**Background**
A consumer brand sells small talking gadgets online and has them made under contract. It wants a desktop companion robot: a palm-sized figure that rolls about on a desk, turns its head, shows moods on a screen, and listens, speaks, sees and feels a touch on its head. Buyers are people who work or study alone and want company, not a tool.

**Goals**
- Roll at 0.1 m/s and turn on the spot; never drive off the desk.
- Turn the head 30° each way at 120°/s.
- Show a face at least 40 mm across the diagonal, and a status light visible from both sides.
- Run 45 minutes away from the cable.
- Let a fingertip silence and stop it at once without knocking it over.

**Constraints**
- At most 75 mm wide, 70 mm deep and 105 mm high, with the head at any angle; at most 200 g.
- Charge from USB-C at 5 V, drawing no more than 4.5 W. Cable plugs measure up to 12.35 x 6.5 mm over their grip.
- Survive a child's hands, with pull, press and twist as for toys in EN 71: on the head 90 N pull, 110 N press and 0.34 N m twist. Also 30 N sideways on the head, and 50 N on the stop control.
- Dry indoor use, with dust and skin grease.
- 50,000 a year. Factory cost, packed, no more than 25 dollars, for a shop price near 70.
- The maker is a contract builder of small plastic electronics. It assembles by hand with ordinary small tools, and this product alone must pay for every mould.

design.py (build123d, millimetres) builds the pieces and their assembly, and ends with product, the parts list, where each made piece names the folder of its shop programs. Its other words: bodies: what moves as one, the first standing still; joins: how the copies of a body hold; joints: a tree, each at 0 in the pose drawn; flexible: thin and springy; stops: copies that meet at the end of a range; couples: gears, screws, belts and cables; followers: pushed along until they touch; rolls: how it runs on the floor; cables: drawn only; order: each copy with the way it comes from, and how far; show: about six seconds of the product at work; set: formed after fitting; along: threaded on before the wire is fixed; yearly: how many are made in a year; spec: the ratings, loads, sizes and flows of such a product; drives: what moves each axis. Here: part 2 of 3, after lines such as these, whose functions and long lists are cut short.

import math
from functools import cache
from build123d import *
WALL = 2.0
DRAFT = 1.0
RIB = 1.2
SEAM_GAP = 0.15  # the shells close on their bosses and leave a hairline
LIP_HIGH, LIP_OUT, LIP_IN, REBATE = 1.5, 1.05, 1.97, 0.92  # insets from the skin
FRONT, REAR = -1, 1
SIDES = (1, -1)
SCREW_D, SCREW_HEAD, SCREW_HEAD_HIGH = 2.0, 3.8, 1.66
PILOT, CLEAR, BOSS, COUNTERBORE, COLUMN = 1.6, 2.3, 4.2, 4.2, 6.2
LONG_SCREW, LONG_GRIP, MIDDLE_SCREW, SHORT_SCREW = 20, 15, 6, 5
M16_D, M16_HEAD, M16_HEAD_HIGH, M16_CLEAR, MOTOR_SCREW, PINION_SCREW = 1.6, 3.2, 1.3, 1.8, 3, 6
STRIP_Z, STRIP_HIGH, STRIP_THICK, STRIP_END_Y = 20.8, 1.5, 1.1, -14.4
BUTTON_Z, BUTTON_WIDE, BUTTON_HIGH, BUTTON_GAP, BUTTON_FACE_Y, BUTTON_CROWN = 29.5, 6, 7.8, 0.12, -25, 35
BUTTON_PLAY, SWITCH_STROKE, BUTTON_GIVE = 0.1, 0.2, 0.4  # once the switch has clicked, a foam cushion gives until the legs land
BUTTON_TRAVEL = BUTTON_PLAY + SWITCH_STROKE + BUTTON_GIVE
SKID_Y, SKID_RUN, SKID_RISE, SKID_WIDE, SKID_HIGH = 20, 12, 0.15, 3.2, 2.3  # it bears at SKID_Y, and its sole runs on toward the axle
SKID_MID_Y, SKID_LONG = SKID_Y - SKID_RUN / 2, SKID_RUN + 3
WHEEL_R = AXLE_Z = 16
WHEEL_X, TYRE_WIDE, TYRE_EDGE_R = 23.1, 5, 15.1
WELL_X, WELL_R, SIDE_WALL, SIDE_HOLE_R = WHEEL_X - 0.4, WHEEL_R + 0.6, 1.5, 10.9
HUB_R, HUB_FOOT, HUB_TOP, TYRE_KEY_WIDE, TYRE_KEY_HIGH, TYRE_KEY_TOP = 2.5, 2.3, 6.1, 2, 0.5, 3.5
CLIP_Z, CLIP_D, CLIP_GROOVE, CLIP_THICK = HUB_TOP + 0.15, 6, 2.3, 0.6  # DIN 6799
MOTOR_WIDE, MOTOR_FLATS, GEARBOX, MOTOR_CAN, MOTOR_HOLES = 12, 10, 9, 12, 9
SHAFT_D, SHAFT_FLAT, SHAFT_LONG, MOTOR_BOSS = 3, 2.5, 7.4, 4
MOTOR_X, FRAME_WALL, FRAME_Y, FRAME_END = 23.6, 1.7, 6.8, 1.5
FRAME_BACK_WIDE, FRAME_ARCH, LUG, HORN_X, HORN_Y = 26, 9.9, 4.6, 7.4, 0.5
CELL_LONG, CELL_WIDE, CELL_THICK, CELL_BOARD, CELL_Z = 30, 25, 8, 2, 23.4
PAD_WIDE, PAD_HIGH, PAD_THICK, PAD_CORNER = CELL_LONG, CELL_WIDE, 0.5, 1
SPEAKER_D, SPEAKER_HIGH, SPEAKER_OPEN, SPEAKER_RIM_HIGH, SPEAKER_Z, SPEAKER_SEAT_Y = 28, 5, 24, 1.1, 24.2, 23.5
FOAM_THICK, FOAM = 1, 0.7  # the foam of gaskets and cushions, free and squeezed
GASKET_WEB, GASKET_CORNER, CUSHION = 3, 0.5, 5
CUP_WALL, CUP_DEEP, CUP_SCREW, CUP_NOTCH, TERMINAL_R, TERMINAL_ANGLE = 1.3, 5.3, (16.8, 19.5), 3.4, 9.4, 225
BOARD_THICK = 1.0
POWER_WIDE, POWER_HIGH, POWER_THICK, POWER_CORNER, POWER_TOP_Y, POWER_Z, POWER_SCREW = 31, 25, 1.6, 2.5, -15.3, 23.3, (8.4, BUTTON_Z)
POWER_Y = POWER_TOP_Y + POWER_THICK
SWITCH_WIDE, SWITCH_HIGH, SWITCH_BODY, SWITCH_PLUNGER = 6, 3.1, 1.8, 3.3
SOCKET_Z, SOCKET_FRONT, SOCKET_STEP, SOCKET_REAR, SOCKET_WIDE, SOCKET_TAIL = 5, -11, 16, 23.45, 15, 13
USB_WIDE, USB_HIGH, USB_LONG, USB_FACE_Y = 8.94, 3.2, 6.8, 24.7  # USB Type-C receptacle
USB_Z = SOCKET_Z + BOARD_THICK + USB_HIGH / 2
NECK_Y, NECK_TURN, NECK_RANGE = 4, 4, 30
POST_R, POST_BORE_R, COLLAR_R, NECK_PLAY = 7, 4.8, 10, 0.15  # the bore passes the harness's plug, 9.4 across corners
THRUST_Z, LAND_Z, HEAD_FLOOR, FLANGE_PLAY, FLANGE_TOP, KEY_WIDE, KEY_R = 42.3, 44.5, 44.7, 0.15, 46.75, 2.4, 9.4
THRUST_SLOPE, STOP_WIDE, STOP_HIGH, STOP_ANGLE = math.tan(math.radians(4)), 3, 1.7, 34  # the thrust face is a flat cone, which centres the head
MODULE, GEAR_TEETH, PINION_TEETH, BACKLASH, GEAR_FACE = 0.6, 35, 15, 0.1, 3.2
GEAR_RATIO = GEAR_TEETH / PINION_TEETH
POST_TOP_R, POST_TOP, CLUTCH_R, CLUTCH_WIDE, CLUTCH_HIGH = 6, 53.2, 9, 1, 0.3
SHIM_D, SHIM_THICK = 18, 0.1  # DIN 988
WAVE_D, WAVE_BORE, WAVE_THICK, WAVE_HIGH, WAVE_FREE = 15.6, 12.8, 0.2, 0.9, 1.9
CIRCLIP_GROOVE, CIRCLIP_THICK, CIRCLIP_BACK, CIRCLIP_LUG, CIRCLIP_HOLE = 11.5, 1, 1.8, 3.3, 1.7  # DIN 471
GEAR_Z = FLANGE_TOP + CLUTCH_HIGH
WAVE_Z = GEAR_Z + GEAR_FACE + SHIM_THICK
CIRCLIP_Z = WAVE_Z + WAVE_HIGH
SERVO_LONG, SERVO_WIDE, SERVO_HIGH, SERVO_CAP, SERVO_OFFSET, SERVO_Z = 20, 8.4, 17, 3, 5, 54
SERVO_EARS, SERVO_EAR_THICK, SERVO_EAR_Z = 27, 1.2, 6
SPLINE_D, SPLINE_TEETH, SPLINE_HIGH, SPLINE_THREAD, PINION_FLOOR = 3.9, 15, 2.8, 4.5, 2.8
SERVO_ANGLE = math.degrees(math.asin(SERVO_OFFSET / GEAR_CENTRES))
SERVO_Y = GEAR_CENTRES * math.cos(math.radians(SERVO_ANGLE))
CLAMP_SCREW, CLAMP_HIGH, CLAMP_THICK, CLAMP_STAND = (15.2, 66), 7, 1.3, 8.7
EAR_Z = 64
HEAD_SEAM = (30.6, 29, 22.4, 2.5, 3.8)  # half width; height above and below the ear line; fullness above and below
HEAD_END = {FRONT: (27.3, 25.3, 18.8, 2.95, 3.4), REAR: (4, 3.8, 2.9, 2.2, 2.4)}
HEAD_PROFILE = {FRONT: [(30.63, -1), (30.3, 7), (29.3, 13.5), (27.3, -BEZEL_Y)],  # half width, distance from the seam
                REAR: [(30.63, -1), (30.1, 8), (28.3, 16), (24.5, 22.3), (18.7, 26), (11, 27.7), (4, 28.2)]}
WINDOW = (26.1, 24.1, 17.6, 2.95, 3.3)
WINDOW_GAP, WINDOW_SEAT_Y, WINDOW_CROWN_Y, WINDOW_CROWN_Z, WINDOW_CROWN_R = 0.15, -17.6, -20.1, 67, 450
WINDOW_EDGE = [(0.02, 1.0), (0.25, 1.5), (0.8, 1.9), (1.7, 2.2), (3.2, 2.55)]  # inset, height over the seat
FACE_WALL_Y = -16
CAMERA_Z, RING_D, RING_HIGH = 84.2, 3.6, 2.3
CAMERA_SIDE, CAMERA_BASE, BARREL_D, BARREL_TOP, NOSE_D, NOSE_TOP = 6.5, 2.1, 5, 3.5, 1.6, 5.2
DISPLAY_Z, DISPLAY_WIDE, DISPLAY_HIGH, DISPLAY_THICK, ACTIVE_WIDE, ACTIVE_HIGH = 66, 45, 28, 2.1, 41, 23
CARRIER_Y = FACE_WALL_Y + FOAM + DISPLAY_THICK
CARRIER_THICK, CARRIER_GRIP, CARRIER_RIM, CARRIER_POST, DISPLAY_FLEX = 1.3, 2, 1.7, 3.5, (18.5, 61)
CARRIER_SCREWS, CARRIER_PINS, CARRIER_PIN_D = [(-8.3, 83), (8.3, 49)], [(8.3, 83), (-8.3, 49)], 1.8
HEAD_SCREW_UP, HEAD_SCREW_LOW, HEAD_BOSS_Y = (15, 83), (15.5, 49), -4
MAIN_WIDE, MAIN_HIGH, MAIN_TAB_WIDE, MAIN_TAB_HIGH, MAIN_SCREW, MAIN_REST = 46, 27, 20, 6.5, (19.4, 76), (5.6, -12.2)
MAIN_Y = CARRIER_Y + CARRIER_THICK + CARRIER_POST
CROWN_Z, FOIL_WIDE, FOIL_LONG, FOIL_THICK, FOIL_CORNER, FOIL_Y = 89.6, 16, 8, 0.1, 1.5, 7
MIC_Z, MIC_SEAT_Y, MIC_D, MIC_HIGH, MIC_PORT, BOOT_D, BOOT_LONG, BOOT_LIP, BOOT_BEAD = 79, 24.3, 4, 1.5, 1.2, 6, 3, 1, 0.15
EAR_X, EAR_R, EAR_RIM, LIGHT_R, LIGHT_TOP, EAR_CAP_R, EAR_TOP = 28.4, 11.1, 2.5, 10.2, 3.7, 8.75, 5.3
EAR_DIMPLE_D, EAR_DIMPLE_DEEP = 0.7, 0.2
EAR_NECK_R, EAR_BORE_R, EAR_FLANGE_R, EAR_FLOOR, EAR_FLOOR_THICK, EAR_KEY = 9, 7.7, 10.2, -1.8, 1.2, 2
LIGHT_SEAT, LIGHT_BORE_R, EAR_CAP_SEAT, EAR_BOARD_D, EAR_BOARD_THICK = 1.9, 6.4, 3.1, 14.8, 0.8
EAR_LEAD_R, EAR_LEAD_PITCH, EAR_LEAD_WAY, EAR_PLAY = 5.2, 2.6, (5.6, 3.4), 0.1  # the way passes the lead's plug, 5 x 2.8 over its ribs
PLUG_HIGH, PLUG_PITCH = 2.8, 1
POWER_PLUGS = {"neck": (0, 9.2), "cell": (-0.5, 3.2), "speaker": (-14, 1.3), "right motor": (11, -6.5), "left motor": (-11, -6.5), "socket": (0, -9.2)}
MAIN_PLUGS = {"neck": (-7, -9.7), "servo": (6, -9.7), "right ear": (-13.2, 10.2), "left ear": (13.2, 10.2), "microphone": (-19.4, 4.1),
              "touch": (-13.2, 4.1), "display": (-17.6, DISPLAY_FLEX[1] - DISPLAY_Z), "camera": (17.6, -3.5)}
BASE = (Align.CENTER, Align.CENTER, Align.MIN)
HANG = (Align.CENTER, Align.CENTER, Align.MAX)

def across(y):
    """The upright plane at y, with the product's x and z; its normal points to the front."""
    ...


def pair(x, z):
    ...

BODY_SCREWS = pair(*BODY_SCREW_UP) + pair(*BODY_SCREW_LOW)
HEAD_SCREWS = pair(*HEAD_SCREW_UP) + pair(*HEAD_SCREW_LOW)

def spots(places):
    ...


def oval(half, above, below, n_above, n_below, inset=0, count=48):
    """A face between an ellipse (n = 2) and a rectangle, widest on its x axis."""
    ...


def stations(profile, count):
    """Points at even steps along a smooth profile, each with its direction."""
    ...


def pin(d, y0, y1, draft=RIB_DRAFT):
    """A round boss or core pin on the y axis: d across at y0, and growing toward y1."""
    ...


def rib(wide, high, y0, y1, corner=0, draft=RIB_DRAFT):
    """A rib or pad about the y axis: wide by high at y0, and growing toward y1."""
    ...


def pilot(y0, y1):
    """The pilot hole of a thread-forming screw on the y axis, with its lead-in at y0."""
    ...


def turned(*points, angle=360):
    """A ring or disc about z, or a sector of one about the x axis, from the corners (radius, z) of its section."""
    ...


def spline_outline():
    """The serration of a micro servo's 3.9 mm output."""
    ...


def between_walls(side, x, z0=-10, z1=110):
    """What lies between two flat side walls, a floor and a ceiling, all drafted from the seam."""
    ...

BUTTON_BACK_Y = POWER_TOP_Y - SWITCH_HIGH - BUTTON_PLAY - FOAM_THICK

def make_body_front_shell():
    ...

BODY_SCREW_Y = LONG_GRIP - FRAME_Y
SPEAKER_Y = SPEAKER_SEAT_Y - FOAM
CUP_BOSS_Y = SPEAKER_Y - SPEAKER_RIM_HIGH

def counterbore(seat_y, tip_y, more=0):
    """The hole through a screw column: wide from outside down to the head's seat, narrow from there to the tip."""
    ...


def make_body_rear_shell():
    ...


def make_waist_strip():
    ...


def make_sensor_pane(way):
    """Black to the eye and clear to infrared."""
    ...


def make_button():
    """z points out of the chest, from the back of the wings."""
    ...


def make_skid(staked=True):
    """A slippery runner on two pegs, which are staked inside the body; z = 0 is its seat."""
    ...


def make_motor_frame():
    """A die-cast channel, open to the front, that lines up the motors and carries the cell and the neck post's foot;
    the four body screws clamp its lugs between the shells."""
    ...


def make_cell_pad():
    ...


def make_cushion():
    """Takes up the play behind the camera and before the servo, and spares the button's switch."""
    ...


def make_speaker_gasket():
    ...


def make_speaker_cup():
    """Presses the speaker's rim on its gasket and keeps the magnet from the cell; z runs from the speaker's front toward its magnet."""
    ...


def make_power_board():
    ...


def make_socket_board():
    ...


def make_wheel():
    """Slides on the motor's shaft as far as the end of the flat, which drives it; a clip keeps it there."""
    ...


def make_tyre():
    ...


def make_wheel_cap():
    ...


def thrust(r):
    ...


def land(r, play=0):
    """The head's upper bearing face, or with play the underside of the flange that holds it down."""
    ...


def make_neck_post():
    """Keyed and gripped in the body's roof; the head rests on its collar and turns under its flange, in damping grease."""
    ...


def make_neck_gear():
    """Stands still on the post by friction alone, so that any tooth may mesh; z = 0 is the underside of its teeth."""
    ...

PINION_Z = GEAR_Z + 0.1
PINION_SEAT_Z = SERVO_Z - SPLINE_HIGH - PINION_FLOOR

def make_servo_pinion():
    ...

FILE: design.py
def make_servo_clamp():
    with BuildPart() as clamp:
        with BuildSketch():
            SlotCenterToCenter(2 * CLAMP_SCREW[0], CLAMP_HIGH)
        extrude(amount=CLAMP_THICK)
        with Locations(*[Pos(x, y) * Rot(90, 0, 0) for x, y in pair(CLAMP_SCREW[0], 0)]):  # sunk seats for the screws
            add(pin(COLUMN, -CLAMP_STAND, 0, DRAFT))
            add(counterbore(CLAMP_THICK - CLAMP_STAND, -CLAMP_STAND), mode=Mode.SUBTRACT)
        with BuildSketch(Plane.XY.offset(CLAMP_THICK)):
            with GridLocations(1, 4, 1, 2):
                SlotOverall(SERVO_LONG, 1)
        extrude(amount=1.2)
    return clamp.part


# ======================================================================== Head

def on_face(y):
    return across(y) * Pos(0, EAR_Z)


@cache
def head_skin(side, inset=0):
    """One half of the head, solid; with an inset it lies that far under the skin and runs on past the seam."""
    sections = []
    for p, way in stations(HEAD_PROFILE[side], 8 if side == FRONT else 16):
        share = (HEAD_SEAM[0] - p.X) / (HEAD_SEAM[0] - HEAD_END[side][0])
        row = [a + (b - a) * share for a, b in zip(HEAD_SEAM, HEAD_END[side])]
        sections.append(on_face(side * (p.Y + inset * way.X)) * oval(*row, inset * way.Y))
    with BuildPart() as skin:
        loft(sections)
        if not inset:
            split(bisect_by=across(SEAM_GAP if side == REAR else 0), keep=Keep.BOTTOM if side == REAR else Keep.TOP)
    return skin.part


@cache
def head_room(side):
    with BuildPart() as room:
        add(head_skin(side, WALL))
        add(between_walls(side, EAR_X - SIDE_WALL, HEAD_FLOOR, CROWN_Z if side == REAR else 110), mode=Mode.INTERSECT)
        add(turned((0, LAND_Z), land(POST_R), land(COLLAR_R + 0.3), (COLLAR_R + 0.3, FLANGE_TOP), (0, FLANGE_TOP)))  # the seat for the neck's flange
        if side == FRONT:
            split(bisect_by=across(FACE_WALL_Y), keep=Keep.BOTTOM)
    return room.part


def ear_seat(way):
    """The flat for an ear, with the hole for its neck and the notch for its key."""
    inside = -SIDE_WALL - 0.6
    with BuildPart() as seat:
        add(turned((0, inside), (EAR_NECK_R + 0.1, inside), (EAR_NECK_R + 0.1, 0), (EAR_R + 0.1, 0), (EAR_R + 1, 40), (0, 40)))
        with Locations((0, EAR_NECK_R, 0)):
            Box(EAR_KEY + 0.2, 2 * (EAR_FLANGE_R - EAR_NECK_R + 0.1), -inside, align=HANG)
    return ear_place(way) * seat.part


def ear_place(way):
    return Plane((way * EAR_X, 0, EAR_Z), x_dir=(0, way, 0), z_dir=(way, 0, 0)).location


def neck_bearing():
    """The bore and thrust face in which the head turns on the post."""
    bore, collar = POST_R + NECK_PLAY, COLLAR_R + 0.3
    return turned((0, THRUST_Z - 3), (collar, THRUST_Z - 3), thrust(collar), thrust(bore), (bore, HEAD_FLOOR + 1), (0, HEAD_FLOOR + 1))


def head_lip(inset, hollow, high, more):
    """The lip or its rebate, over the crown and at the two lower corners."""
    with BuildPart() as lip:
        with BuildSketch(on_face(0)):
            add(oval(*HEAD_SEAM, inset))
            if hollow:
                add(oval(*HEAD_SEAM, hollow), mode=Mode.SUBTRACT)
            with BuildSketch(mode=Mode.INTERSECT):
                with Locations((0, 24)):
                    Rectangle(50 + more, 20)
                with Locations(*pair(18.5, -20)):
                    Rectangle(13 + more, 16)
        extrude(amount=-high)
    return lip.part


def window_recess(more=0):
    with BuildPart() as recess:
        with BuildSketch(on_face(WINDOW_SEAT_Y + more)):
            add(oval(*WINDOW, -WINDOW_GAP - more))
        extrude(amount=3)
    return recess.part


def make_head_front_shell():
    deep = FACE_WALL_Y - 1
    with BuildPart() as fittings:
        with spots(HEAD_SCREWS):
            add(pin(BOSS, HEAD_BOSS_Y, deep))
        for (x, z), up in ((HEAD_SCREW_UP, 4), (HEAD_SCREW_LOW, -4)):
            with spots(pair(x, z + up)):
                add(rib(RIB, 8, HEAD_BOSS_Y - 2, deep))
        with spots(CARRIER_SCREWS + CARRIER_PINS):
            add(pin(BOSS - 0.2, CARRIER_Y, deep))
        with spots(CARRIER_PINS):
            add(pin(CARRIER_PIN_D, CARRIER_Y + CARRIER_THICK + 0.5, deep))
        with spots([(0, HEAD_FLOOR)]):  # the neck's stop rib
            add(rib(STOP_WIDE - 0.1, 2 * STOP_HIGH, -POST_R - 0.5, deep))
    with BuildPart() as shell:
        add(head_skin(FRONT))
        add(head_room(FRONT) - fittings.part, mode=Mode.SUBTRACT)
        add(head_lip(LIP_OUT, LIP_IN, LIP_HIGH, 0))
        add([window_recess(), ear_seat(-1), ear_seat(1), neck_bearing()], mode=Mode.SUBTRACT)
        with BuildSketch(across(FACE_WALL_Y)):
            with Locations((0, DISPLAY_Z)):
                RectangleRounded(ACTIVE_WIDE + 1, ACTIVE_HIGH + 1, 1)
            with Locations((0, CAMERA_Z)):
                Circle(BARREL_D / 2 + 0.3)
        extrude(amount=WALL, mode=Mode.SUBTRACT)
        with spots(HEAD_SCREWS):
            add(pilot(HEAD_BOSS_Y, HEAD_BOSS_Y - 11), mode=Mode.SUBTRACT)
        with spots(CARRIER_SCREWS):
            add(pilot(CARRIER_Y, WINDOW_SEAT_Y), mode=Mode.SUBTRACT)
    return shell.part


HEAD_SCREW_Y = HEAD_BOSS_Y + LONG_GRIP
SERVO_FRONT, SERVO_BACK = SERVO_Y - SERVO_WIDE / 2, SERVO_Y + SERVO_WIDE / 2
CLAMP_BOSS_Y = SERVO_FRONT - FOAM + CLAMP_STAND


def make_head_rear_shell():
    deep, ear_z = 30, SERVO_Z + SERVO_EAR_Z + SERVO_EAR_THICK / 2
    with BuildPart() as fittings:
        with spots(HEAD_SCREWS):
            add(pin(COLUMN, HEAD_SCREW_Y - 1.5, deep, DRAFT))
        with spots(pair(HEAD_SCREW_LOW[0], HEAD_SCREW_LOW[1] - 3)):
            add(rib(4.4, 6, HEAD_SCREW_Y - 1, deep))
        with spots(pair(SERVO_LONG / 2 + 0.15 + RIB / 2, ear_z + 2)):  # the servo's cradle, slotted for its ears
            add(rib(RIB, 11, SERVO_FRONT + 0.05, deep))
        with spots([(0, ear_z)]):
            add(rib(SERVO_EARS + 2, SERVO_EAR_THICK + 0.2, SERVO_BACK + 0.1, SERVO_FRONT - 1), mode=Mode.SUBTRACT)
        with spots(pair(SERVO_LONG / 4, CLAMP_SCREW[1] - 2)):
            add(rib(RIB, 13, SERVO_BACK, deep))
        with spots(pair(*CLAMP_SCREW)):
            add(pin(BOSS, CLAMP_BOSS_Y, deep))
        with spots([(0, MIC_Z)]):
            add(pin(BOOT_D + 2 * RIB, MIC_SEAT_Y - BOOT_LONG, deep))
    with BuildPart() as shell:
        add(head_skin(REAR))
        add(head_room(REAR) - fittings.part, mode=Mode.SUBTRACT)
        add([head_lip(REBATE, 0, LIP_HIGH + SEAM_GAP, 0.4), ear_seat(-1), ear_seat(1), neck_bearing()], mode=Mode.SUBTRACT)
        with spots(HEAD_SCREWS):
            add(pin(LUG - 0.2, HEAD_BOSS_Y, HEAD_SCREW_Y - 1, DRAFT))
            add(counterbore(HEAD_SCREW_Y, HEAD_BOSS_Y), mode=Mode.SUBTRACT)
        with spots(pair(*CLAMP_SCREW)):
            add(pilot(CLAMP_BOSS_Y, CLAMP_BOSS_Y + 6.5), mode=Mode.SUBTRACT)
        with spots([(0, MIC_Z)]):
            add(pin(MIC_PORT, MIC_SEAT_Y, deep), mode=Mode.SUBTRACT)
        with Locations(across(MIC_SEAT_Y) * Pos(0, MIC_Z)):  # the seat that grips the microphone's boot
            Cylinder(BOOT_D / 2 - 0.04, BOOT_LONG, align=BASE, mode=Mode.SUBTRACT)
    return shell.part


def make_face_window():
    """z points out of the face, from the seat; the origin lies on the ear line."""
    crown = WINDOW_SEAT_Y - WINDOW_CROWN_Y
    with BuildPart() as window:
        loft([Pos(0, 0, z) * oval(*WINDOW, inset) for inset, z in WINDOW_EDGE])
        with Locations(Pos(0, WINDOW_CROWN_Z - EAR_Z, crown - WINDOW_CROWN_R) * Rot(0, 90, 0)):
            Sphere(WINDOW_CROWN_R, mode=Mode.INTERSECT)
        with BuildSketch():
            add(oval(*WINDOW, WINDOW_EDGE[0][0]))
        extrude(amount=WINDOW_EDGE[0][1])
        with Locations((0, CAMERA_Z - EAR_Z)):
            Cylinder(RING_D / 2 + 0.08, crown + 1, align=BASE, mode=Mode.SUBTRACT)
    return window.part


def make_camera_ring():
    bore = NOSE_D / 2 + 0.1  # centres the lens
    with BuildPart() as ring:
        add(turned((bore, 0), (RING_D / 2 - 0.2, 0), (RING_D / 2, 0.2), (RING_D / 2, RING_HIGH), (RING_D / 2 - 0.6, RING_HIGH), (bore, RING_HIGH - 0.6)))
    return ring.part


def make_display_gasket():
    with BuildPart() as gasket:
        with BuildSketch():
            RectangleRounded(ACTIVE_WIDE + 2 * GASKET_WEB, ACTIVE_HIGH + 2 * GASKET_WEB, GASKET_WEB + GASKET_CORNER)
            RectangleRounded(ACTIVE_WIDE, ACTIVE_HIGH, GASKET_CORNER, mode=Mode.SUBTRACT)
        extrude(amount=FOAM_THICK)
    return gasket.part


def in_carrier(places):
    return [(x, z - DISPLAY_Z) for x, z in places]


def make_display_carrier():
    """z points to the front, from the face on which the display lies; the origin is the display's middle."""
    wide, high = DISPLAY_WIDE + 0.3, DISPLAY_HIGH + 0.3
    camera = CAMERA_Z - DISPLAY_Z
    with BuildPart() as carrier:
        with BuildSketch() as plate:
            RectangleRounded(wide + 2 * RIB, high + 2 * RIB, 1 + RIB)
            with Locations(*pair(15.2, high / 2 + 2), *pair(15.2, -high / 2 - 2)):  # clear of the head's bosses
                RectangleRounded(6.4, 4.2, 1, mode=Mode.SUBTRACT)
            with Locations((0, 1.1)):
                RectangleRounded(22, 41, 2.5)
            with Locations((0, -20)):  # clear of the stop rib
                RectangleRounded(5, 4, 1, mode=Mode.SUBTRACT)
            with Locations(*in_carrier(CARRIER_SCREWS)):
                Circle(CLEAR / 2, mode=Mode.SUBTRACT)
            with Locations(*in_carrier(CARRIER_PINS)):
                Circle(CARRIER_PIN_D / 2 + 0.12, mode=Mode.SUBTRACT)
            with Locations((0, camera - CAMERA_SIDE / 2 - 0.3)):  # the slot for the camera's flex
                SlotOverall(13.4, 1.8, mode=Mode.SUBTRACT)
        extrude(amount=-CARRIER_THICK)
        with BuildSketch():  # seats for the screws' heads
            with Locations(*in_carrier(CARRIER_SCREWS)):
                Circle(BOSS / 2)
                Circle(CLEAR / 2, mode=Mode.SUBTRACT)
        extrude(amount=-CARRIER_GRIP)
        with BuildSketch():  # the pocket's two ends, and the cheeks that clock the camera
            RectangleRounded(wide + 2 * RIB, high + 2 * RIB, 1 + RIB)
            RectangleRounded(wide, high, 0.5, mode=Mode.SUBTRACT)
            Rectangle(38, 2 * high, mode=Mode.SUBTRACT)
            with Locations(*pair(CAMERA_SIDE / 2 + 0.3 + RIB / 2, camera + 0.5)):
                Rectangle(RIB, 4)
        extrude(amount=CARRIER_RIM)
        with BuildSketch(Plane.XY.offset(CARRIER_RIM - 0.5)):  # the pocket's lead-in
            RectangleRounded(wide, high, 0.5)
        extrude(amount=0.5, taper=-35, mode=Mode.SUBTRACT)
        with BuildSketch():  # the display's flex is laid in from the side
            with Locations(*in_carrier([(DISPLAY_FLEX[0] - 1.2, DISPLAY_FLEX[1])])):
                RectangleRounded(10, 7, 1, align=(Align.MIN, Align.CENTER))
        extrude(amount=CARRIER_RIM, both=True, mode=Mode.SUBTRACT)
        with Locations(*[(x, y, -CARRIER_THICK) for x, y in in_carrier(pair(*MAIN_SCREW))]):
            Cone(BOSS / 2, BOSS / 2 + 0.06, CARRIER_POST, align=HANG)
        with Locations(*[(x, y, -CARRIER_THICK) for x, y in pair(*MAIN_REST)]):  # rests under the board's lower plugs
            Cone(1, 1.06, CARRIER_POST, align=HANG)
        with Locations(*[Pos(x, y) * Rot(-90, 0, 0) for x, y in in_carrier(pair(*MAIN_SCREW))]):
            add(pilot(CARRIER_THICK + CARRIER_POST, 0), mode=Mode.SUBTRACT)
    return carrier.part


def make_main_board():
    """The tab on top carries the radio module's aerial."""
    with BuildPart() as board:
        with BuildSketch() as outline:
            Rectangle(MAIN_WIDE, MAIN_HIGH)
            with Locations((0, MAIN_HIGH / 2)):
                Rectangle(MAIN_TAB_WIDE, 2 * MAIN_TAB_HIGH)
            fillet(outline.vertices(), 1)
            with Locations(*in_carrier(pair(*MAIN_SCREW))):
                Circle(1.1, mode=Mode.SUBTRACT)
        extrude(amount=BOARD_THICK)
    return board.part


def make_touch_foil():
    with BuildPart() as foil:
        with BuildSketch():
            RectangleRounded(FOIL_WIDE, FOIL_LONG, FOIL_CORNER)
        extrude(amount=FOIL_THICK)
    return foil.part


def make_microphone_boot():
    with BuildPart() as boot:
        bead = [(BOOT_D / 2 + BOOT_BEAD * (k == 0), BOOT_LONG / 2 + 0.5 * k) for k in (-1, 0, 1)]  # grips and seals in the seat
        add(turned((MIC_PORT, 0), (BOOT_D / 2 - 0.3, 0), (BOOT_D / 2, 0.3), *bead, (BOOT_D / 2, BOOT_LONG), (MIC_D / 2 + 0.2, BOOT_LONG),
                   (MIC_D / 2 - 0.1, BOOT_LONG - 0.3), (MIC_D / 2 - 0.1, BOOT_LIP), (MIC_PORT, BOOT_LIP)))
    return boot.part


# ======================================================================== Ears

EAR_BACK = EAR_FLOOR - EAR_FLOOR_THICK

def make_ear_base():
    with BuildPart() as base:
        add(turned((CLEAR / 2, EAR_BACK), (EAR_FLANGE_R - 0.3, EAR_BACK), (EAR_FLANGE_R, EAR_BACK + 0.3), (EAR_FLANGE_R, EAR_FLOOR),
                   (EAR_NECK_R, EAR_FLOOR), (EAR_NECK_R, 0), (EAR_R, 0), (EAR_R, EAR_RIM - 0.9), (EAR_R - 0.35, EAR_RIM), (LIGHT_R + EAR_PLAY, EAR_RIM),
                   (LIGHT_R + EAR_PLAY, LIGHT_SEAT), (EAR_BORE_R, LIGHT_SEAT), (EAR_BORE_R - 0.1, EAR_FLOOR), (CLEAR / 2, EAR_FLOOR)))
        with BuildSketch(Plane.XY.offset(EAR_FLOOR)):  # the key
            with Locations((0, EAR_NECK_R)):
                Rectangle(EAR_KEY, 2 * (EAR_FLANGE_R - EAR_NECK_R - 0.1))
        extrude(amount=-EAR_FLOOR)
        with BuildSketch(Plane.XY.offset(EAR_BACK)):  # the way for the lead
            with Locations((0, -EAR_LEAD_R)):
                RectangleRounded(*EAR_LEAD_WAY, 0.6)
        extrude(amount=EAR_FLOOR_THICK, mode=Mode.SUBTRACT)
    return base.part


def make_ear_light_ring():
    with BuildPart() as ring:
        add(turned((LIGHT_BORE_R, 0.4), (EAR_BORE_R - 0.4, 0.4), (EAR_BORE_R - 0.2, 0.7), (EAR_BORE_R - 0.2, LIGHT_SEAT), (LIGHT_R, LIGHT_SEAT),
                   (LIGHT_R, EAR_RIM + 0.15), (EAR_CAP_R + 0.5, LIGHT_TOP), (EAR_CAP_R + EAR_PLAY, LIGHT_TOP), (EAR_CAP_R + EAR_PLAY, EAR_CAP_SEAT),
                   (LIGHT_BORE_R, EAR_CAP_SEAT)))
    return ring.part


def make_ear_cap():
    foot, edge, under = EAR_FLOOR + EAR_BOARD_THICK, (EAR_CAP_R - 0.2, LIGHT_TOP + 0.25), EAR_TOP - 1.6
    dimple, floor = (EAR_DIMPLE_D / 2, EAR_TOP), EAR_TOP - EAR_DIMPLE_DEEP
    with BuildPart() as cap:
        with BuildSketch(Plane.XZ):
            with BuildLine():
                TangentArc(dimple, edge, tangent=(1, 0))
                Polyline(edge, (EAR_CAP_R, LIGHT_TOP), (EAR_CAP_R, EAR_CAP_SEAT), (LIGHT_BORE_R - 0.4, EAR_CAP_SEAT), (BOSS / 2, under),
                         (BOSS / 2 - 0.1, foot), (0, foot), (0, floor), (dimple[0] - 0.1, floor), dimple)
            make_face()
        revolve(axis=Axis.Z)
        with Locations(Rot(90, 0, 0)):
            add(pilot(foot, under + 0.2), mode=Mode.SUBTRACT)
    return cap.part


def make_ear_board():
    with BuildPart() as board:
        with BuildSketch():
            Circle(EAR_BOARD_D / 2)
            Circle(1.1, mode=Mode.SUBTRACT)
        extrude(amount=EAR_BOARD_THICK)
    return board.part


# ======================================================================== Bought parts

def make_tapping_screw(length):
    r, head = SCREW_D / 2, SCREW_HEAD / 2
    with BuildPart() as screw:
        add(turned((0, -length), (0.2, -length), (r, 1.6 - length), (r, 0), (head, 0), (head, 0.96), (1.3, SCREW_HEAD_HIGH), (0, SCREW_HEAD_HIGH)))
        with Locations(Pos(0, 0, SCREW_HEAD_HIGH), Pos(0, 0, SCREW_HEAD_HIGH) * Rot(0, 0, 90)):
            Box(2, 0.5, 0.9, align=HANG, mode=Mode.SUBTRACT)
    return screw.part


def make_machine_screw(length):
    r, head = M16_D / 2, M16_HEAD / 2
    with BuildPart() as screw:
        add(turned((0, -length), (r - 0.2, -length), (r, 0.2 - length), (r, 0), (head, 0), (head, 0.6), (1, M16_HEAD_HIGH), (0, M16_HEAD_HIGH)))
        with Locations(Pos(0, 0, M16_HEAD_HIGH), Pos(0, 0, M16_HEAD_HIGH) * Rot(0, 0, 90)):
            Box(1.6, 0.4, 0.7, align=HANG, mode=Mode.SUBTRACT)
    return screw.part


def make_clip():
    """DIN 6799, open toward +y."""
    with BuildPart() as clip:
        with BuildSketch():
            Circle(CLIP_D / 2)
            Circle(CLIP_GROOVE / 2, mode=Mode.SUBTRACT)
            Polygon((-0.97, 0), (0.97, 0), (0.97, 0.9), (1.2, CLIP_D / 2), (-1.2, CLIP_D / 2), (-0.97, 0.9), align=None, mode=Mode.SUBTRACT)
        extrude(amount=CLIP_THICK)
    return clip.part


def make_shim():
    with BuildPart() as shim:
        with BuildSketch():
            Circle(SHIM_D / 2)
            Circle(POST_TOP_R + 0.05, mode=Mode.SUBTRACT)
        extrude(amount=SHIM_THICK)
    return shim.part


def make_wave_washer():
    """Three waves, at the working height."""
    wave, turns = (WAVE_HIGH - WAVE_THICK) / 2, [math.radians(10 * k) for k in range(36)]
    rims = [Edge.make_spline([(d / 2 * math.cos(a), d / 2 * math.sin(a), wave + wave * math.cos(3 * a)) for a in turns], periodic=True) for d in (WAVE_BORE, WAVE_D)]
    with BuildPart() as washer:
        extrude(Face.make_surface_from_curves(*rims), amount=WAVE_THICK, dir=(0, 0, 1))
    return washer.part


def make_circlip():
    """DIN 471, open toward -y."""
    inner = CIRCLIP_GROOVE / 2
    with BuildPart() as ring:
        with BuildSketch():
            with Locations((0, 0.2 * CIRCLIP_BACK)):
                Circle(inner + 0.8 * CIRCLIP_BACK)
            with Locations((0, -0.6 * inner)):
                Rectangle(3 * CIRCLIP_LUG, inner + CIRCLIP_LUG, align=(Align.CENTER, Align.MAX))
            Circle(inner + CIRCLIP_LUG, mode=Mode.INTERSECT)
            Circle(inner, mode=Mode.SUBTRACT)
            Rectangle(CIRCLIP_LUG, 2 * inner, align=(Align.CENTER, Align.MAX), mode=Mode.SUBTRACT)
            with Locations(*pair(CIRCLIP_LUG, -inner - 0.8)):
                Circle(CIRCLIP_HOLE / 2, mode=Mode.SUBTRACT)
        extrude(amount=CIRCLIP_THICK)
    return ring.part


def make_gear_motor():
    end = -GEARBOX - MOTOR_CAN
    with BuildPart() as motor:
        Box(MOTOR_WIDE, MOTOR_FLATS, 1.5, align=HANG)  # the gearbox's plates and posts
        with Locations((0, 0, 1 - GEARBOX)):
            Box(MOTOR_WIDE, MOTOR_FLATS, 1, align=HANG)
        with Locations(*[(s * (MOTOR_WIDE / 2 - 1.1), s * (1.1 - MOTOR_FLATS / 2), -0.5) for s in (-1, 1)]):
            Cylinder(1, GEARBOX - 1, align=HANG)
        with Locations((-1.8, -1.8, 0.8 - GEARBOX)):
            Cylinder(2.9, 3.2, align=BASE)  # a middle gear
        Cylinder(MOTOR_BOSS / 2, 0.8, align=BASE)
        Cylinder(SHAFT_D / 2 + 0.03, 4, mode=Mode.SUBTRACT)
        with Locations(*pair(MOTOR_HOLES / 2, 0)):
            Cylinder(M16_D / 2, 4, mode=Mode.SUBTRACT)
        with BuildSketch(Plane.XY.offset(-GEARBOX)):
            Circle(MOTOR_WIDE / 2)
            Rectangle(MOTOR_WIDE + 1, MOTOR_FLATS, mode=Mode.INTERSECT)
        extrude(amount=-MOTOR_CAN)
        with Locations((0, 0, end)):
            Cylinder(2.5, 0.8, align=HANG)  # rear bearing
        with Locations((-4, 0, end), (4, 0, end)):
            Box(0.4, 1.8, 1.6, align=HANG)  # terminals
    return motor.part


def make_gear_motor_shaft():
    """The motor's maker cuts the length, the flat and the groove to order."""
    face = MOTOR_X - WHEEL_X
    with BuildPart() as shaft:
        with Locations((0, 0, -4.5)):
            Cylinder(SHAFT_D / 2, SHAFT_LONG + 4.5, align=BASE)
        chamfer(shaft.edges().sort_by(Axis.Z)[-1], 0.3)
        with Locations((0, SHAFT_FLAT - SHAFT_D / 2, HUB_FOOT - face)):
            Box(SHAFT_D, SHAFT_D, SHAFT_LONG, align=(Align.CENTER, Align.MIN, Align.MIN), mode=Mode.SUBTRACT)
        with BuildSketch(Plane.XY.offset(CLIP_Z - face - 0.02)):
            Circle(SHAFT_D)
            Circle(CLIP_GROOVE / 2, mode=Mode.SUBTRACT)
        extrude(amount=CLIP_THICK + 0.04, mode=Mode.SUBTRACT)
        with BuildSketch(Plane.XY.offset(-4.5)):  # the last gear
            Circle(3.3)
            with PolarLocations(3.5, 22):
                Rectangle(0.9, 0.5, mode=Mode.SUBTRACT)
        extrude(amount=2.8)
    return shaft.part


def make_servo_case():
    """Output down, on the z axis; the case rises from z = 0."""
    with BuildPart() as case:
        with BuildSketch(Plane.XY.offset(SERVO_CAP)):
            with Locations((-SERVO_OFFSET, 0)):
                RectangleRounded(SERVO_LONG, SERVO_WIDE, 0.8)
        extrude(amount=SERVO_HIGH)
        with BuildSketch():  # the gear cover
            Circle(SERVO_WIDE / 2 - 0.1)
            with Locations((-4, 0)):
                SlotCenterToCenter(2, 4.4)
        extrude(amount=SERVO_CAP)
        with BuildSketch(Plane.XY.offset(SERVO_EAR_Z)):
            with Locations((-SERVO_OFFSET, 0)):
                RectangleRounded(SERVO_EARS, SERVO_WIDE, 0.8)
                with Locations(*pair(SERVO_EARS / 2 - 1.5, 0)):
                    Circle(0.8, mode=Mode.SUBTRACT)
        extrude(amount=SERVO_EAR_THICK)
        Cylinder(SPLINE_D / 2 + 0.03, SERVO_CAP, align=BASE, mode=Mode.SUBTRACT)
    return case.part


def make_servo_output():
    with BuildPart() as output:
        Cylinder(SPLINE_D / 2, SERVO_CAP, align=BASE)
        with BuildSketch():
            add(spline_outline())
        extrude(amount=-SPLINE_HIGH)
        with Locations((0, 0, -SPLINE_HIGH)):
            Cylinder(M16_D / 2, SPLINE_THREAD, align=BASE, mode=Mode.SUBTRACT)
    return output.part


def make_cell():
    with BuildPart() as cell:
        with Locations((-CELL_BOARD / 2, 0)):
            Box(CELL_LONG - CELL_BOARD, CELL_WIDE, CELL_THICK, align=BASE)
        fillet(cell.edges().filter_by(Axis.X), 2.4)
        with BuildSketch(Plane.YZ.offset(CELL_LONG / 2)):  # the protection board under its tape
            with Locations((0, CELL_THICK / 2)):
                RectangleRounded(CELL_WIDE - 2, CELL_THICK - 1.6, 1)
        extrude(amount=-CELL_BOARD)
    return cell.part


def make_speaker():
    """z runs from the rim's front toward the magnet."""
    r, opening = SPEAKER_D / 2, SPEAKER_OPEN / 2
    with BuildPart() as speaker:
        add(turned((0, 0.7), (2.5, 0.9), (4.8, 1.8), (9.2, 0.6), (opening, 0.6), (opening, 0), (r, 0), (r, SPEAKER_RIM_HIGH), (opening - 0.3, SPEAKER_RIM_HIGH),
                   (11.2, 3.1), (6.75, 3.1), (6.75, SPEAKER_HIGH - 0.4), (6.35, SPEAKER_HIGH), (0, SPEAKER_HIGH)))
        with Locations(Rot(0, 0, TERMINAL_ANGLE) * Pos(TERMINAL_R, 0, 3.1)):  # the terminal strip
            Box(2.6, 5, 0.7, align=BASE)
    return speaker.part


def make_switch_body():
    with BuildPart() as body:
        Box(SWITCH_WIDE, SWITCH_WIDE, SWITCH_BODY, align=BASE)
        with GridLocations(4, 7.4, 2, 2):  # terminals
            Box(0.7, 1.6, 0.3, align=BASE)
        with Locations((0, 0, SWITCH_BODY)):
            Cylinder(SWITCH_PLUNGER / 2 + 0.1, 2.2, mode=Mode.SUBTRACT)
    return body.part


def make_switch_plunger():
    with BuildPart() as plunger:
        with Locations((0, 0, SWITCH_HIGH)):
            Cylinder(SWITCH_PLUNGER / 2, SWITCH_HIGH - SWITCH_BODY + 0.8, align=HANG)
        chamfer(plunger.edges().sort_by(Axis.Z)[-1], 0.15)
    return plunger.part


def make_usb_socket():
    """USB Type-C receptacle: z runs inward from its mouth."""
    with BuildPart() as socket:
        with BuildSketch():
            RectangleRounded(USB_WIDE, USB_HIGH, 1.3)
        extrude(amount=USB_LONG)
        with BuildSketch():
            RectangleRounded(8.34, 2.56, 1.1)
        extrude(amount=USB_LONG - 0.6, mode=Mode.SUBTRACT)
        with Locations((0, 0, 1.7)):
            Box(6.69, 0.7, USB_LONG - 1.7, align=BASE)
    return socket.part


def make_display():
    with BuildPart() as display:
        with BuildSketch():
            RectangleRounded(DISPLAY_WIDE, DISPLAY_HIGH, 0.6)
        extrude(amount=DISPLAY_THICK)
    return display.part


def make_camera():
    with BuildPart() as camera:
        Box(CAMERA_SIDE, CAMERA_SIDE, CAMERA_BASE, align=BASE)
        Cylinder(BARREL_D / 2, BARREL_TOP, align=BASE)
        Cylinder(NOSE_D / 2, NOSE_TOP, align=BASE)
        fillet(camera.edges().sort_by(Axis.Z)[-1], 0.5)
    return camera.part


def make_microphone():
    with BuildPart() as capsule:
        Cylinder(MIC_D / 2, MIC_HIGH, align=BASE)
        fillet(capsule.edges().sort_by(Axis.Z)[0], 0.25)
        with Locations(*[(x, 0, MIC_HIGH) for x in (-0.85, 0.85)]):  # solder pads
            Cylinder(0.45, 0.2, align=BASE)
    return capsule.part


# ======================================================================== Places

def facing_front(x, y, z):
    return across(y).location * Pos(x, z)


def facing_rear(x, y, z):
    return Plane((x, y, z), x_dir=(-1, 0, 0), z_dir=(0, 1, 0)).location


def on_axle(x):
    return Plane((x, 0, AXLE_Z), x_dir=(0, 0, 1), z_dir=(x, 0, 0)).location


HEAD = Pos(0, NECK_Y) * Rot(0, 0, NECK_TURN)
SERVO = HEAD * Pos(SERVO_OFFSET, SERVO_Y, SERVO_Z)
SERVO_TURN = Rot(0, 0, 270 - SERVO_ANGLE + GEAR_RATIO * NECK_TURN)
GEAR_TURN = Rot(0, 0, 90 - SERVO_ANGLE + 180 / GEAR_TEETH)

if __name__ == "__main__":
    long_screw, middle_screw, short_screw = (make_tapping_screw(n) for n in (LONG_SCREW, MIDDLE_SCREW, SHORT_SCREW))
    motor_screw, motor, shaft, clip, cushion = make_machine_screw(MOTOR_SCREW), make_gear_motor(), make_gear_motor_shaft(), make_clip(), make_cushion()
    wheel, tyre, wheel_cap = make_wheel(), make_tyre(), make_wheel_cap()
    ear_base, ear_ring, ear_cap, ear_board = make_ear_base(), make_ear_light_ring(), make_ear_cap(), make_ear_board()
    ears = [HEAD * ear_place(way) for way in SIDES]
    assembly = Compound(children=[
        Location() * make_body_front_shell(),  # Body front shell-1
        Location() * make_body_rear_shell(),  # Body rear shell-1
        Pos(0, 0, STRIP_Z - STRIP_HIGH / 2) * make_waist_strip(),  # Waist strip-1
        Location() * make_sensor_pane(1),  # Right sensor pane-1
        Location() * make_sensor_pane(-1),  # Left sensor pane-1
        facing_front(0, BUTTON_BACK_Y, BUTTON_Z) * make_button(),  # Button-1
        facing_front(0, POWER_Y, POWER_Z) * make_power_board(),  # Power board-1
        facing_front(0, POWER_TOP_Y, BUTTON_Z) * make_switch_body(),  # Switch body-1
        facing_front(0, POWER_TOP_Y, BUTTON_Z) * make_switch_plunger(),  # Switch plunger-1
        Pos(0, 0, SOCKET_Z) * make_socket_board(),  # Socket board-1
        facing_front(0, USB_FACE_Y, USB_Z) * make_usb_socket(),  # USB socket-1
        Location() * make_motor_frame(),  # Motor frame-1
        *[on_axle(way * MOTOR_X) * motor for way in SIDES],  # Gear motor
        *[on_axle(way * MOTOR_X) * shaft for way in SIDES],  # Gear motor shaft
        *[on_axle(way * (MOTOR_X + FRAME_END)) * Pos(x, 0) * motor_screw for way in SIDES for x, _ in pair(MOTOR_HOLES / 2, 0)],  # Motor screw
        facing_rear(0, FRAME_Y, CELL_Z) * make_cell_pad(),  # Cell pad-1
        facing_front(0, FRAME_Y + PAD_THICK + CELL_THICK, CELL_Z) * make_cell(),  # Cell-1
        facing_front(0, SPEAKER_SEAT_Y, SPEAKER_Z) * make_speaker_gasket(),  # Speaker gasket-1
        facing_front(0, SPEAKER_Y, SPEAKER_Z) * make_speaker(),  # Speaker-1
        facing_front(0, SPEAKER_Y, SPEAKER_Z) * make_speaker_cup(),  # Speaker cup-1
        *[facing_front(x, CUP_BOSS_Y - CUP_WALL, z) * middle_screw for x, z in pair(*CUP_SCREW)],  # Middle screw
        *[facing_rear(x, BODY_SCREW_Y, z) * long_screw for x, z in BODY_SCREWS],  # Long screw
        Pos(0, SKID_MID_Y, SKID_HIGH) * make_skid(),  # Skid-1
        *[on_axle(way * WHEEL_X) * wheel for way in SIDES],  # Wheel
        *[on_axle(way * WHEEL_X) * tyre for way in SIDES],  # Tyre
        *[on_axle(way * (WHEEL_X + CLIP_Z)) * clip for way in SIDES],  # Wheel clip
        *[on_axle(way * WHEEL_X) * wheel_cap for way in SIDES],  # Wheel cap
        Pos(0, NECK_Y) * make_neck_post(),  # Neck post-1
        Pos(0, NECK_Y, GEAR_Z) * GEAR_TURN * make_neck_gear(),  # Neck gear-1
        Pos(0, NECK_Y, WAVE_Z - SHIM_THICK) * make_shim(),  # Clutch shim-1
        Pos(0, NECK_Y, WAVE_Z) * make_wave_washer(),  # Clutch spring-1
        Pos(0, NECK_Y, CIRCLIP_Z) * Rot(0, 0, 150) * make_circlip(),  # Neck circlip-1
        HEAD * make_head_front_shell(),  # Head front shell-1
        HEAD * make_head_rear_shell(),  # Head rear shell-1
        HEAD * facing_front(0, WINDOW_SEAT_Y, EAR_Z) * make_face_window(),  # Face window-1
        HEAD * facing_front(0, WINDOW_SEAT_Y, CAMERA_Z) * make_camera_ring(),  # Camera ring-1
        HEAD * facing_rear(0, FACE_WALL_Y, DISPLAY_Z) * make_display_gasket(),  # Display gasket-1
        HEAD * facing_front(0, CARRIER_Y, DISPLAY_Z) * make_display(),  # Display-1
        HEAD * facing_front(0, CARRIER_Y - FOAM, CAMERA_Z) * make_camera(),  # Camera-1
        HEAD * facing_front(0, CARRIER_Y, CAMERA_Z) * cushion,  # Cushion-1
        HEAD * facing_front(0, CARRIER_Y, DISPLAY_Z) * make_display_carrier(),  # Display carrier-1
        *[HEAD * facing_rear(x, CARRIER_Y + CARRIER_GRIP, z) * middle_screw for x, z in CARRIER_SCREWS],  # Middle screw
        HEAD * facing_rear(0, MAIN_Y, DISPLAY_Z) * make_main_board(),  # Main board-1
        *[HEAD * facing_rear(x, MAIN_Y + BOARD_THICK, z) * short_screw for x, z in pair(*MAIN_SCREW)],  # Short screw
        SERVO * make_servo_case(),  # Servo case-1
        SERVO * SERVO_TURN * make_servo_output(),  # Servo output-1
        SERVO * SERVO_TURN * Pos(0, 0, PINION_Z - SERVO_Z) * make_servo_pinion(),  # Servo pinion-1
        SERVO * Pos(0, 0, PINION_SEAT_Z - SERVO_Z) * Rot(180, 0, 0) * make_machine_screw(PINION_SCREW),  # Pinion screw-1
        HEAD * facing_front(0, SERVO_FRONT - FOAM, CLAMP_SCREW[1]) * make_servo_clamp(),  # Servo clamp-1
        *[HEAD * facing_rear(x, SERVO_FRONT - FOAM, z) * cushion for x, z in pair(SERVO_LONG / 4, CLAMP_SCREW[1])],  # Cushion
        *[HEAD * facing_front(x, CLAMP_BOSS_Y - CLAMP_THICK, z) * middle_screw for x, z in pair(*CLAMP_SCREW)],  # Middle screw
        HEAD * Pos(0, 0, CROWN_Z) * Rot(-DRAFT, 0, 0) * Pos(0, FOIL_Y, -FOIL_THICK) * make_touch_foil(),  # Touch foil-1
        HEAD * facing_front(0, MIC_SEAT_Y, MIC_Z) * make_microphone_boot(),  # Microphone boot-1
        HEAD * facing_front(0, MIC_SEAT_Y - BOOT_LIP, MIC_Z) * make_microphone(),  # Microphone-1
        *[place * ear_base for place in ears],  # Ear base
        *[place * Pos(0, 0, EAR_FLOOR) * ear_board for place in ears],  # Ear board
        *[place * ear_ring for place in ears],  # Ear light ring
        *[place * ear_cap for place in ears],  # Ear cap
        *[place * Pos(0, 0, EAR_BACK) * Rot(180, 0, 0) * middle_screw for place in ears],  # Middle screw
        *[HEAD * facing_rear(x, HEAD_SCREW_Y, z) * long_screw for x, z in HEAD_SCREWS],  # Long screw
        *[facing_rear(x, POWER_Y, z) * middle_screw for x, z in pair(*POWER_SCREW)],  # Middle screw
        facing_rear(0, BUTTON_BACK_Y, BUTTON_Z) * cushion,  # Cushion-4
    ])


# ======================================================================== The product

def copies(name, *numbers):
    return [f"{name}-{n}" for n in numbers]


def made(name, material, finish):
    return {name: {"folder": name.lower().replace(" ", "_"), "material": material, "finish": finish}}


def in_head(x, y, z):
    return list((HEAD * Pos(x, y, z)).position)


def way_in_head(x, y, z):
    return list(Vector(x, y, z).rotate(Axis.Z, NECK_TURN))


def body_point(at, way):
    return ["body", list(at), list(way)]


def head_point(at, way):
    return ["head", in_head(*at), way_in_head(*way)]


def power_plug(name):
    x, y = POWER_PLUGS[name]
    return x, POWER_Y + PLUG_HIGH, POWER_Z + y


def main_plug(name, high=PLUG_HIGH):
    x, y = MAIN_PLUGS[name]
    return -x, MAIN_Y + BOARD_THICK + high, DISPLAY_Z + y


def flex_end(name, way):
    """The turn of a flex round the main board's edge, into its socket."""
    x, y, z = main_plug(name, 1)
    edge = way * (MAIN_WIDE / 2 + 1.6)
    return [head_point((edge - 2 * way, y - 3.6, z), (way, 0, 0)), head_point((edge, y - 1.8, z), (0, 1, 0)), head_point((x + 4.4 * way, y, z), (-way, 0, 0))]


def lead(d, colours, through, rows):
    """The cores of a lead, bundled round its way; rows gives the step from core to core at each end, where they lie side by side."""
    count = len(colours)
    radius = 0.51 * d / math.sin(math.pi / count)
    cores = [{"d": d, "finish": f"{colour} rubber", "through": []} for colour in colours]
    last = Vector(through[0][2])
    side = -Vector(rows[0]).normalized() if rows[0] else Plane((0, 0, 0), z_dir=last).x_dir
    for n, (body, at, way) in enumerate(through):
        way, row = Vector(way), {0: rows[0], len(through) - 1: rows[1]}.get(n)
        if last.cross(way).length > 0.01:
            side = side.rotate(Axis((0, 0, 0), last.cross(way)), last.get_angle(way))
        for k, core in enumerate(cores):
            aside = Vector(row) * (k - (count - 1) / 2) if row else side.rotate(Axis((0, 0, 0), way), 360 * k / count) * radius
            core["through"].append([body, [round(v, 2) for v in Vector(at) + aside], list(way)])
        last = way
    return cores


def motor_lead(name, way):
    """Two cores in a loop before the motor, to its upper and its lower terminal."""
    x, y, z = power_plug(name)
    return [{"d": 0.7, "finish": f"{colour} rubber", "through": [
        body_point((x + up * way * PLUG_PITCH / 2, y, z), TO_REAR), body_point((14.5 * way, -8.2 - 0.4 * up, 15), (way, 0, -0.3)),
        body_point((18 * way, -8.2 - 0.4 * up, 18.5), UP), body_point((12.5 * way, -8.2 - 0.4 * up, 22), (-way, 0, 0)),
        body_point((1.8 * way, -6.2, 19.5 + 1.8 * up), (-0.2 * way, 1, up / 2 - 0.8)), body_point((1.7 * way, -0.9, AXLE_Z + 4 * up), TO_REAR)]}
        for colour, up in (("red", 1), ("black", -1))]


def service_loop(name, *bends):
    """The slack, laid on the motor frame, that lets a lead be plugged while its part is still outside the body."""
    return [*(body_point(at, way) for at, way in bends), body_point(power_plug(name), TO_FRONT)]


def behind_speaker(r, deep):
    c, s = math.cos(math.radians(TERMINAL_ANGLE)), math.sin(math.radians(TERMINAL_ANGLE))
    return body_point((r * c, SPEAKER_Y - deep, SPEAKER_Z + r * s), (c, -0.1, s))


def ear_lead(name, way):
    """Blue joins the plug's pin 1 to the ear board's plus pad, on either side."""
    return lead(0.6, ["blue", "black"], [
        head_point((way * (EAR_X + EAR_FLOOR), 0, EAR_Z - EAR_LEAD_R), (-way, 0, 0)), head_point((way * 24.4, 0, EAR_Z - EAR_LEAD_R), (-way, 0, 0.1)),
        head_point((way * 20.5, 2, 66), (-0.3 * way, 0.2, 1)), head_point((way * 15.4, 2, 74.5), (-0.6 * way, -0.5, 0.8)),
        head_point(main_plug(name), TO_FRONT)], (way_in_head(0, way * EAR_LEAD_PITCH, 0), way_in_head(-PLUG_PITCH, 0, 0)))


MATT, GLOSS, INNER = "#1c1c1e plastic", "#040406 plastic", "#38383a plastic"
MOTOR = "micro metal gear motor N10, 12 x 10 gearbox 210:1, 3 V, 60 rpm, 0.02 N m, 0.06 N m and 0.3 A at stall, D shaft 3 x 7.4, grooved"
SERVO_UNIT = "sub-micro servo 3.7 g, 20 x 8.4, 3.3 to 6 V, 0.05 N m at 3.7 V, 0.35 A at stall, 180 deg"
SWITCH = "light-touch push switch EVQQ2, 6 x 6, 3.1 high, gull-wing, 0.5 N, 0.2 travel"  # the robot tips over its skid at 0.9 N
TO_REAR, TO_FRONT, UP, DOWN = [0, 1, 0], [0, -1, 0], [0, 0, 1], [0, 0, -1]
HEAD_REAR, HEAD_FRONT = way_in_head(0, 1, 0), way_in_head(0, -1, 0)
BODY_ROW, HEAD_ROW = [PLUG_PITCH, 0, 0], way_in_head(PLUG_PITCH, 0, 0)
CELL_END = (CELL_LONG / 2, FRAME_Y + PAD_THICK + CELL_THICK / 2, 18)


def ear_steps(n, way):
    out, inward = way_in_head(way, 0, 0), way_in_head(-way, 0, 0)
    return {"group": f"ear {n}", "steps": [
        {"put": [f"Ear base-{n}"]},
        *[{"put": [f"{name}-{n}"], "from": out, "travel": 12} for name in ("Ear board", "Ear light ring", "Ear cap")],
        {"put": [f"Middle screw-{6 + n}"], "from": inward, "travel": 12}]}


def motor_steps(n, way):
    return [{"put": [f"Gear motor-{n}", f"Gear motor shaft-{n}"], "from": TO_FRONT, "travel": 20},
            {"put": copies("Motor screw", 2 * n - 1, 2 * n), "from": [way, 0, 0], "travel": 10}]


def wheel_steps(n, way):
    return [{"group": f"wheel {n}", "steps": [{"put": [f"Wheel-{n}"]}, {"put": [f"Tyre-{n}"], "from": [way, 0, 0], "travel": 12}]},
            {"put": [f"@wheel {n}"], "from": [way, 0, 0], "travel": 15}, {"put": [f"Wheel clip-{n}"], "from": [0, way, 0], "travel": 16},
            {"put": [f"Wheel cap-{n}"], "from": [way, 0, 0], "travel": 10}]


product = {
    "name": "Desk companion robot",
    "yearly": 50000,
    "pieces": {
        **made("Body front shell", "ABS", MATT), **made("Body rear shell", "ABS", MATT),
        **made("Waist strip", "PC", "#9a9fab plastic"), **made("Button", "ABS", MATT),
        **made("Right sensor pane", "PC", MATT), **made("Left sensor pane", "PC", MATT),
        "Skid": {"folder": "skid", "material": "acetal (POM)", "finish": MATT, "set": True},
        **made("Motor frame", "zinc", "zinc"), **made("Cell pad", "foam", "grey foam"), **made("Cushion", "foam", "black foam"),
        **made("Speaker cup", "ABS", INNER), **made("Speaker gasket", "foam", "black foam"),
        **made("Power board", "FR4", "green"), **made("Socket board", "FR4", "green"),
        **made("Wheel", "ABS", MATT), **made("Tyre", "silicone", "#1a1a1b rubber"), **made("Wheel cap", "ABS", MATT),
        **made("Neck post", "acetal (POM)", MATT), **made("Neck gear", "PA6", "white plastic"),
        **made("Servo pinion", "acetal (POM)", "white plastic"), **made("Servo clamp", "ABS", INNER),
        **made("Head front shell", "ABS", MATT), **made("Head rear shell", "ABS", MATT),
        **made("Face window", "PC", GLOSS),
        **made("Camera ring", "ABS", INNER), **made("Display gasket", "foam", "black foam"), **made("Display carrier", "ABS", INNER),
        **made("Main board", "FR4", "green"), **made("Touch foil", "copper", "copper"), **made("Microphone boot", "silicone", "grey rubber"),
        **made("Ear base", "ABS", MATT), **made("Ear light ring", "PC", "#8fd4ff plastic"), **made("Ear cap", "ABS", MATT),
        **made("Ear board", "FR4", "white"),
        "Gear motor": {"bought": MOTOR, "material": "steel", "finish": "zinc steel", "grams": 7.3,
                       "threads": [{"male": False, "d": M16_D, "pitch": 0.35, "from": [x, 0, 0], "to": [x, 0, -1.5]} for x, _ in pair(MOTOR_HOLES / 2, 0)]},
        "Gear motor shaft": {"bought": MOTOR, "material": "steel", "finish": "steel", "grams": 1.2},
        "Servo case": {"bought": SERVO_UNIT, "material": "PC", "finish": "#2b4fa0 plastic", "grams": 3.6},
        "Servo output": {"bought": SERVO_UNIT, "material": "acetal (POM)", "finish": "white plastic", "grams": 0.1,
                         "threads": [{"male": False, "d": M16_D, "pitch": 0.35, "from": [0, 0, -SPLINE_HIGH], "to": [0, 0, SPLINE_THREAD - SPLINE_HIGH]}]},
        "Cell": {"bought": "lithium pouch cell 802528, 3.7 V, 0.5 Ah, 8 x 25 x 30, high rate 2.5 A, with protection board, 10k thermistor and six-way plug",
                 "material": "cell in aluminium foil", "finish": "aluminium", "grams": 12},
        "Speaker": {"bought": "small loudspeaker 28 x 5, 8 ohm, 0.5 W, with lead and three-way plug", "material": "zinc steel", "finish": "blackened steel", "grams": 5.5},
        "Switch body": {"bought": SWITCH, "material": "PA6", "finish": "black plastic", "grams": 0.25},
        "Switch plunger": {"bought": SWITCH, "material": "acetal (POM)", "finish": "grey plastic", "grams": 0.03},
        "USB socket": {"bought": "USB Type-C receptacle, 6 pins, 5 V 3 A", "material": "stainless steel 304", "finish": "steel", "grams": 0.7},
        "Display": {"bought": "IPS LCD 1.85 inch, glass cut to order, 320 x 180, SPI, 3.3 V 0.2 W, with flex", "material": "glass", "finish": GLOSS, "grams": 6},
        "Camera": {"bought": "camera module 2 MP, fixed focus, 6.5 x 6.5, 2.8 V 0.2 W, with flex", "material": "PC", "finish": "#16263a plastic", "grams": 0.5},
        "Microphone": {"bought": "electret microphone capsule 4 x 1.5, -42 dB, with lead and plug", "material": "aluminium", "finish": "aluminium", "grams": 0.1},
        "Long screw": {"bought": f"TAPPING 2x{LONG_SCREW}", "finish": "blackened steel"},
        "Middle screw": {"bought": f"TAPPING 2x{MIDDLE_SCREW}"},
        "Short screw": {"bought": f"TAPPING 2x{SHORT_SCREW}"},
        "Motor screw": {"bought": f"ISO7045 M1.6x{MOTOR_SCREW}"},
        "Pinion screw": {"bought": f"ISO7045 M1.6x{PINION_SCREW}"},

        "Wheel clip": {"bought": f"DIN6799 {CLIP_GROOVE}"},
        "Clutch shim": {"bought": "shim ring 12 x 18 x 0.1, steel, DIN 988", "material": "steel", "finish": "bright steel", "grams": 0.11},
        "Clutch spring": {"bought": f"wave spring washer for bearing 625, 15.6 x 12.8 x 0.2, {WAVE_FREE} high when free, 20 N at {WAVE_HIGH}",
                          "material": "spring steel", "finish": "bright steel", "grams": 0.1, "flexible": True},
        "Neck circlip": {"bought": "shaft circlip DIN 471 12 x 1, groove 11.5 x 1.1", "material": "spring steel", "finish": "blackened spring steel", "grams": 0.5},
    },
    "bodies": {
        "body": ["Body front shell-1"],
        "head": [*[f"{name}-1" for name in ("Head front shell", "Head rear shell", "Face window", "Camera ring", "Display gasket", "Display", "Camera",
                                            "Display carrier", "Main board", "Servo case", "Servo clamp", "Touch foil", "Microphone boot", "Microphone")],
                 *[copy for name in ("Ear base", "Ear board", "Ear light ring", "Ear cap") for copy in copies(name, 1, 2)],
                 *copies("Cushion", 1, 2, 3), *copies("Short screw", 1, 2), *copies("Middle screw", *range(3, 9)), *copies("Long screw", *range(5, 9))],
        "pinion": ["Servo output-1", "Servo pinion-1", "Pinion screw-1"],
        "right wheel": ["Gear motor shaft-1", "Wheel-1", "Tyre-1", "Wheel clip-1", "Wheel cap-1"],
        "left wheel": ["Gear motor shaft-2", "Wheel-2", "Tyre-2", "Wheel clip-2", "Wheel cap-2"],
        "button": ["Button-1", "Cushion-4"],
        "plunger": ["Switch plunger-1"],
    },
    # Strip, panes and camera ring are cemented. Window, display, cell, gaskets, cushions and foil sit on adhesive film that lifts for repair;
    "joins": [
        ["Waist strip-1", "Body front shell-1", "glue"], ["Switch body-1", "Power board-1", "solder"], ["USB socket-1", "Socket board-1", "solder"],
        ["Cell pad-1", "Motor frame-1", "glue"], ["Cell-1", "Cell pad-1", "glue"], ["Speaker gasket-1", "Body rear shell-1", "glue"],
        ["Skid-1", "Body rear shell-1", "stake"], ["Cushion-4", "Button-1", "glue"],
        ["Right sensor pane-1", "Body front shell-1", "glue"], ["Left sensor pane-1", "Body front shell-1", "glue"],
        ["Display-1", "Display carrier-1", "glue"], ["Camera-1", "Cushion-1", "glue"],
        ["Neck circlip-1", "Neck post-1", "snap"],
        *[join for n in (1, 2) for join in ([f"Tyre-{n}", f"Wheel-{n}", "press"], [f"Wheel cap-{n}", f"Wheel-{n}", "snap"])],
        ["Cushion-1", "Display carrier-1", "glue"], ["Cushion-2", "Servo clamp-1", "glue"], ["Cushion-3", "Servo clamp-1", "glue"],
        ["Face window-1", "Head front shell-1", "glue"], ["Camera ring-1", "Face window-1", "glue"], ["Display gasket-1", "Head front shell-1", "glue"],
        ["Touch foil-1", "Head rear shell-1", "glue"], ["Microphone boot-1", "Head rear shell-1", "press"], ["Microphone-1", "Microphone boot-1", "press"],
    ],
    "joints": [
        {"name": "right wheel", "type": "hinge", "on": "body", "moves": "right wheel", "at": [MOTOR_X, 0, AXLE_Z], "axis": [1, 0, 0]},
        {"name": "left wheel", "type": "hinge", "on": "body", "moves": "left wheel", "at": [-MOTOR_X, 0, AXLE_Z], "axis": [1, 0, 0]},
        {"name": "neck", "type": "hinge", "on": "body", "moves": "head", "at": [0, NECK_Y, THRUST_Z], "axis": UP,
         "range": [-NECK_RANGE - NECK_TURN, NECK_RANGE - NECK_TURN]},
        {"name": "neck servo", "type": "hinge", "on": "head", "moves": "pinion", "at": list(SERVO.position), "axis": UP},
        {"name": "button", "type": "slide", "on": "body", "moves": "button", "at": [0, BUTTON_BACK_Y, BUTTON_Z], "axis": TO_REAR, "range": [0, BUTTON_TRAVEL]},
        {"name": "switch", "type": "slide", "on": "body", "moves": "plunger", "at": [0, POWER_TOP_Y - SWITCH_HIGH, BUTTON_Z], "axis": TO_REAR,
         "range": [0, SWITCH_STROKE]},
    ],
    "stops": [{"joint": "button", "at": 0, "between": ["Button-1", "Body front shell-1"]},
              {"joint": "button", "at": BUTTON_TRAVEL, "between": ["Button-1", "Power board-1"]}],
    "followers": [{"joint": "switch", "between": ["Switch plunger-1", "Cushion-4"], "toward": -1}],  # the switch's dome returns both
    "couples": [{"follows": "neck servo", "drive": "neck", "ratio": GEAR_RATIO, "between": ["Servo pinion-1", "Neck gear-1"]}],
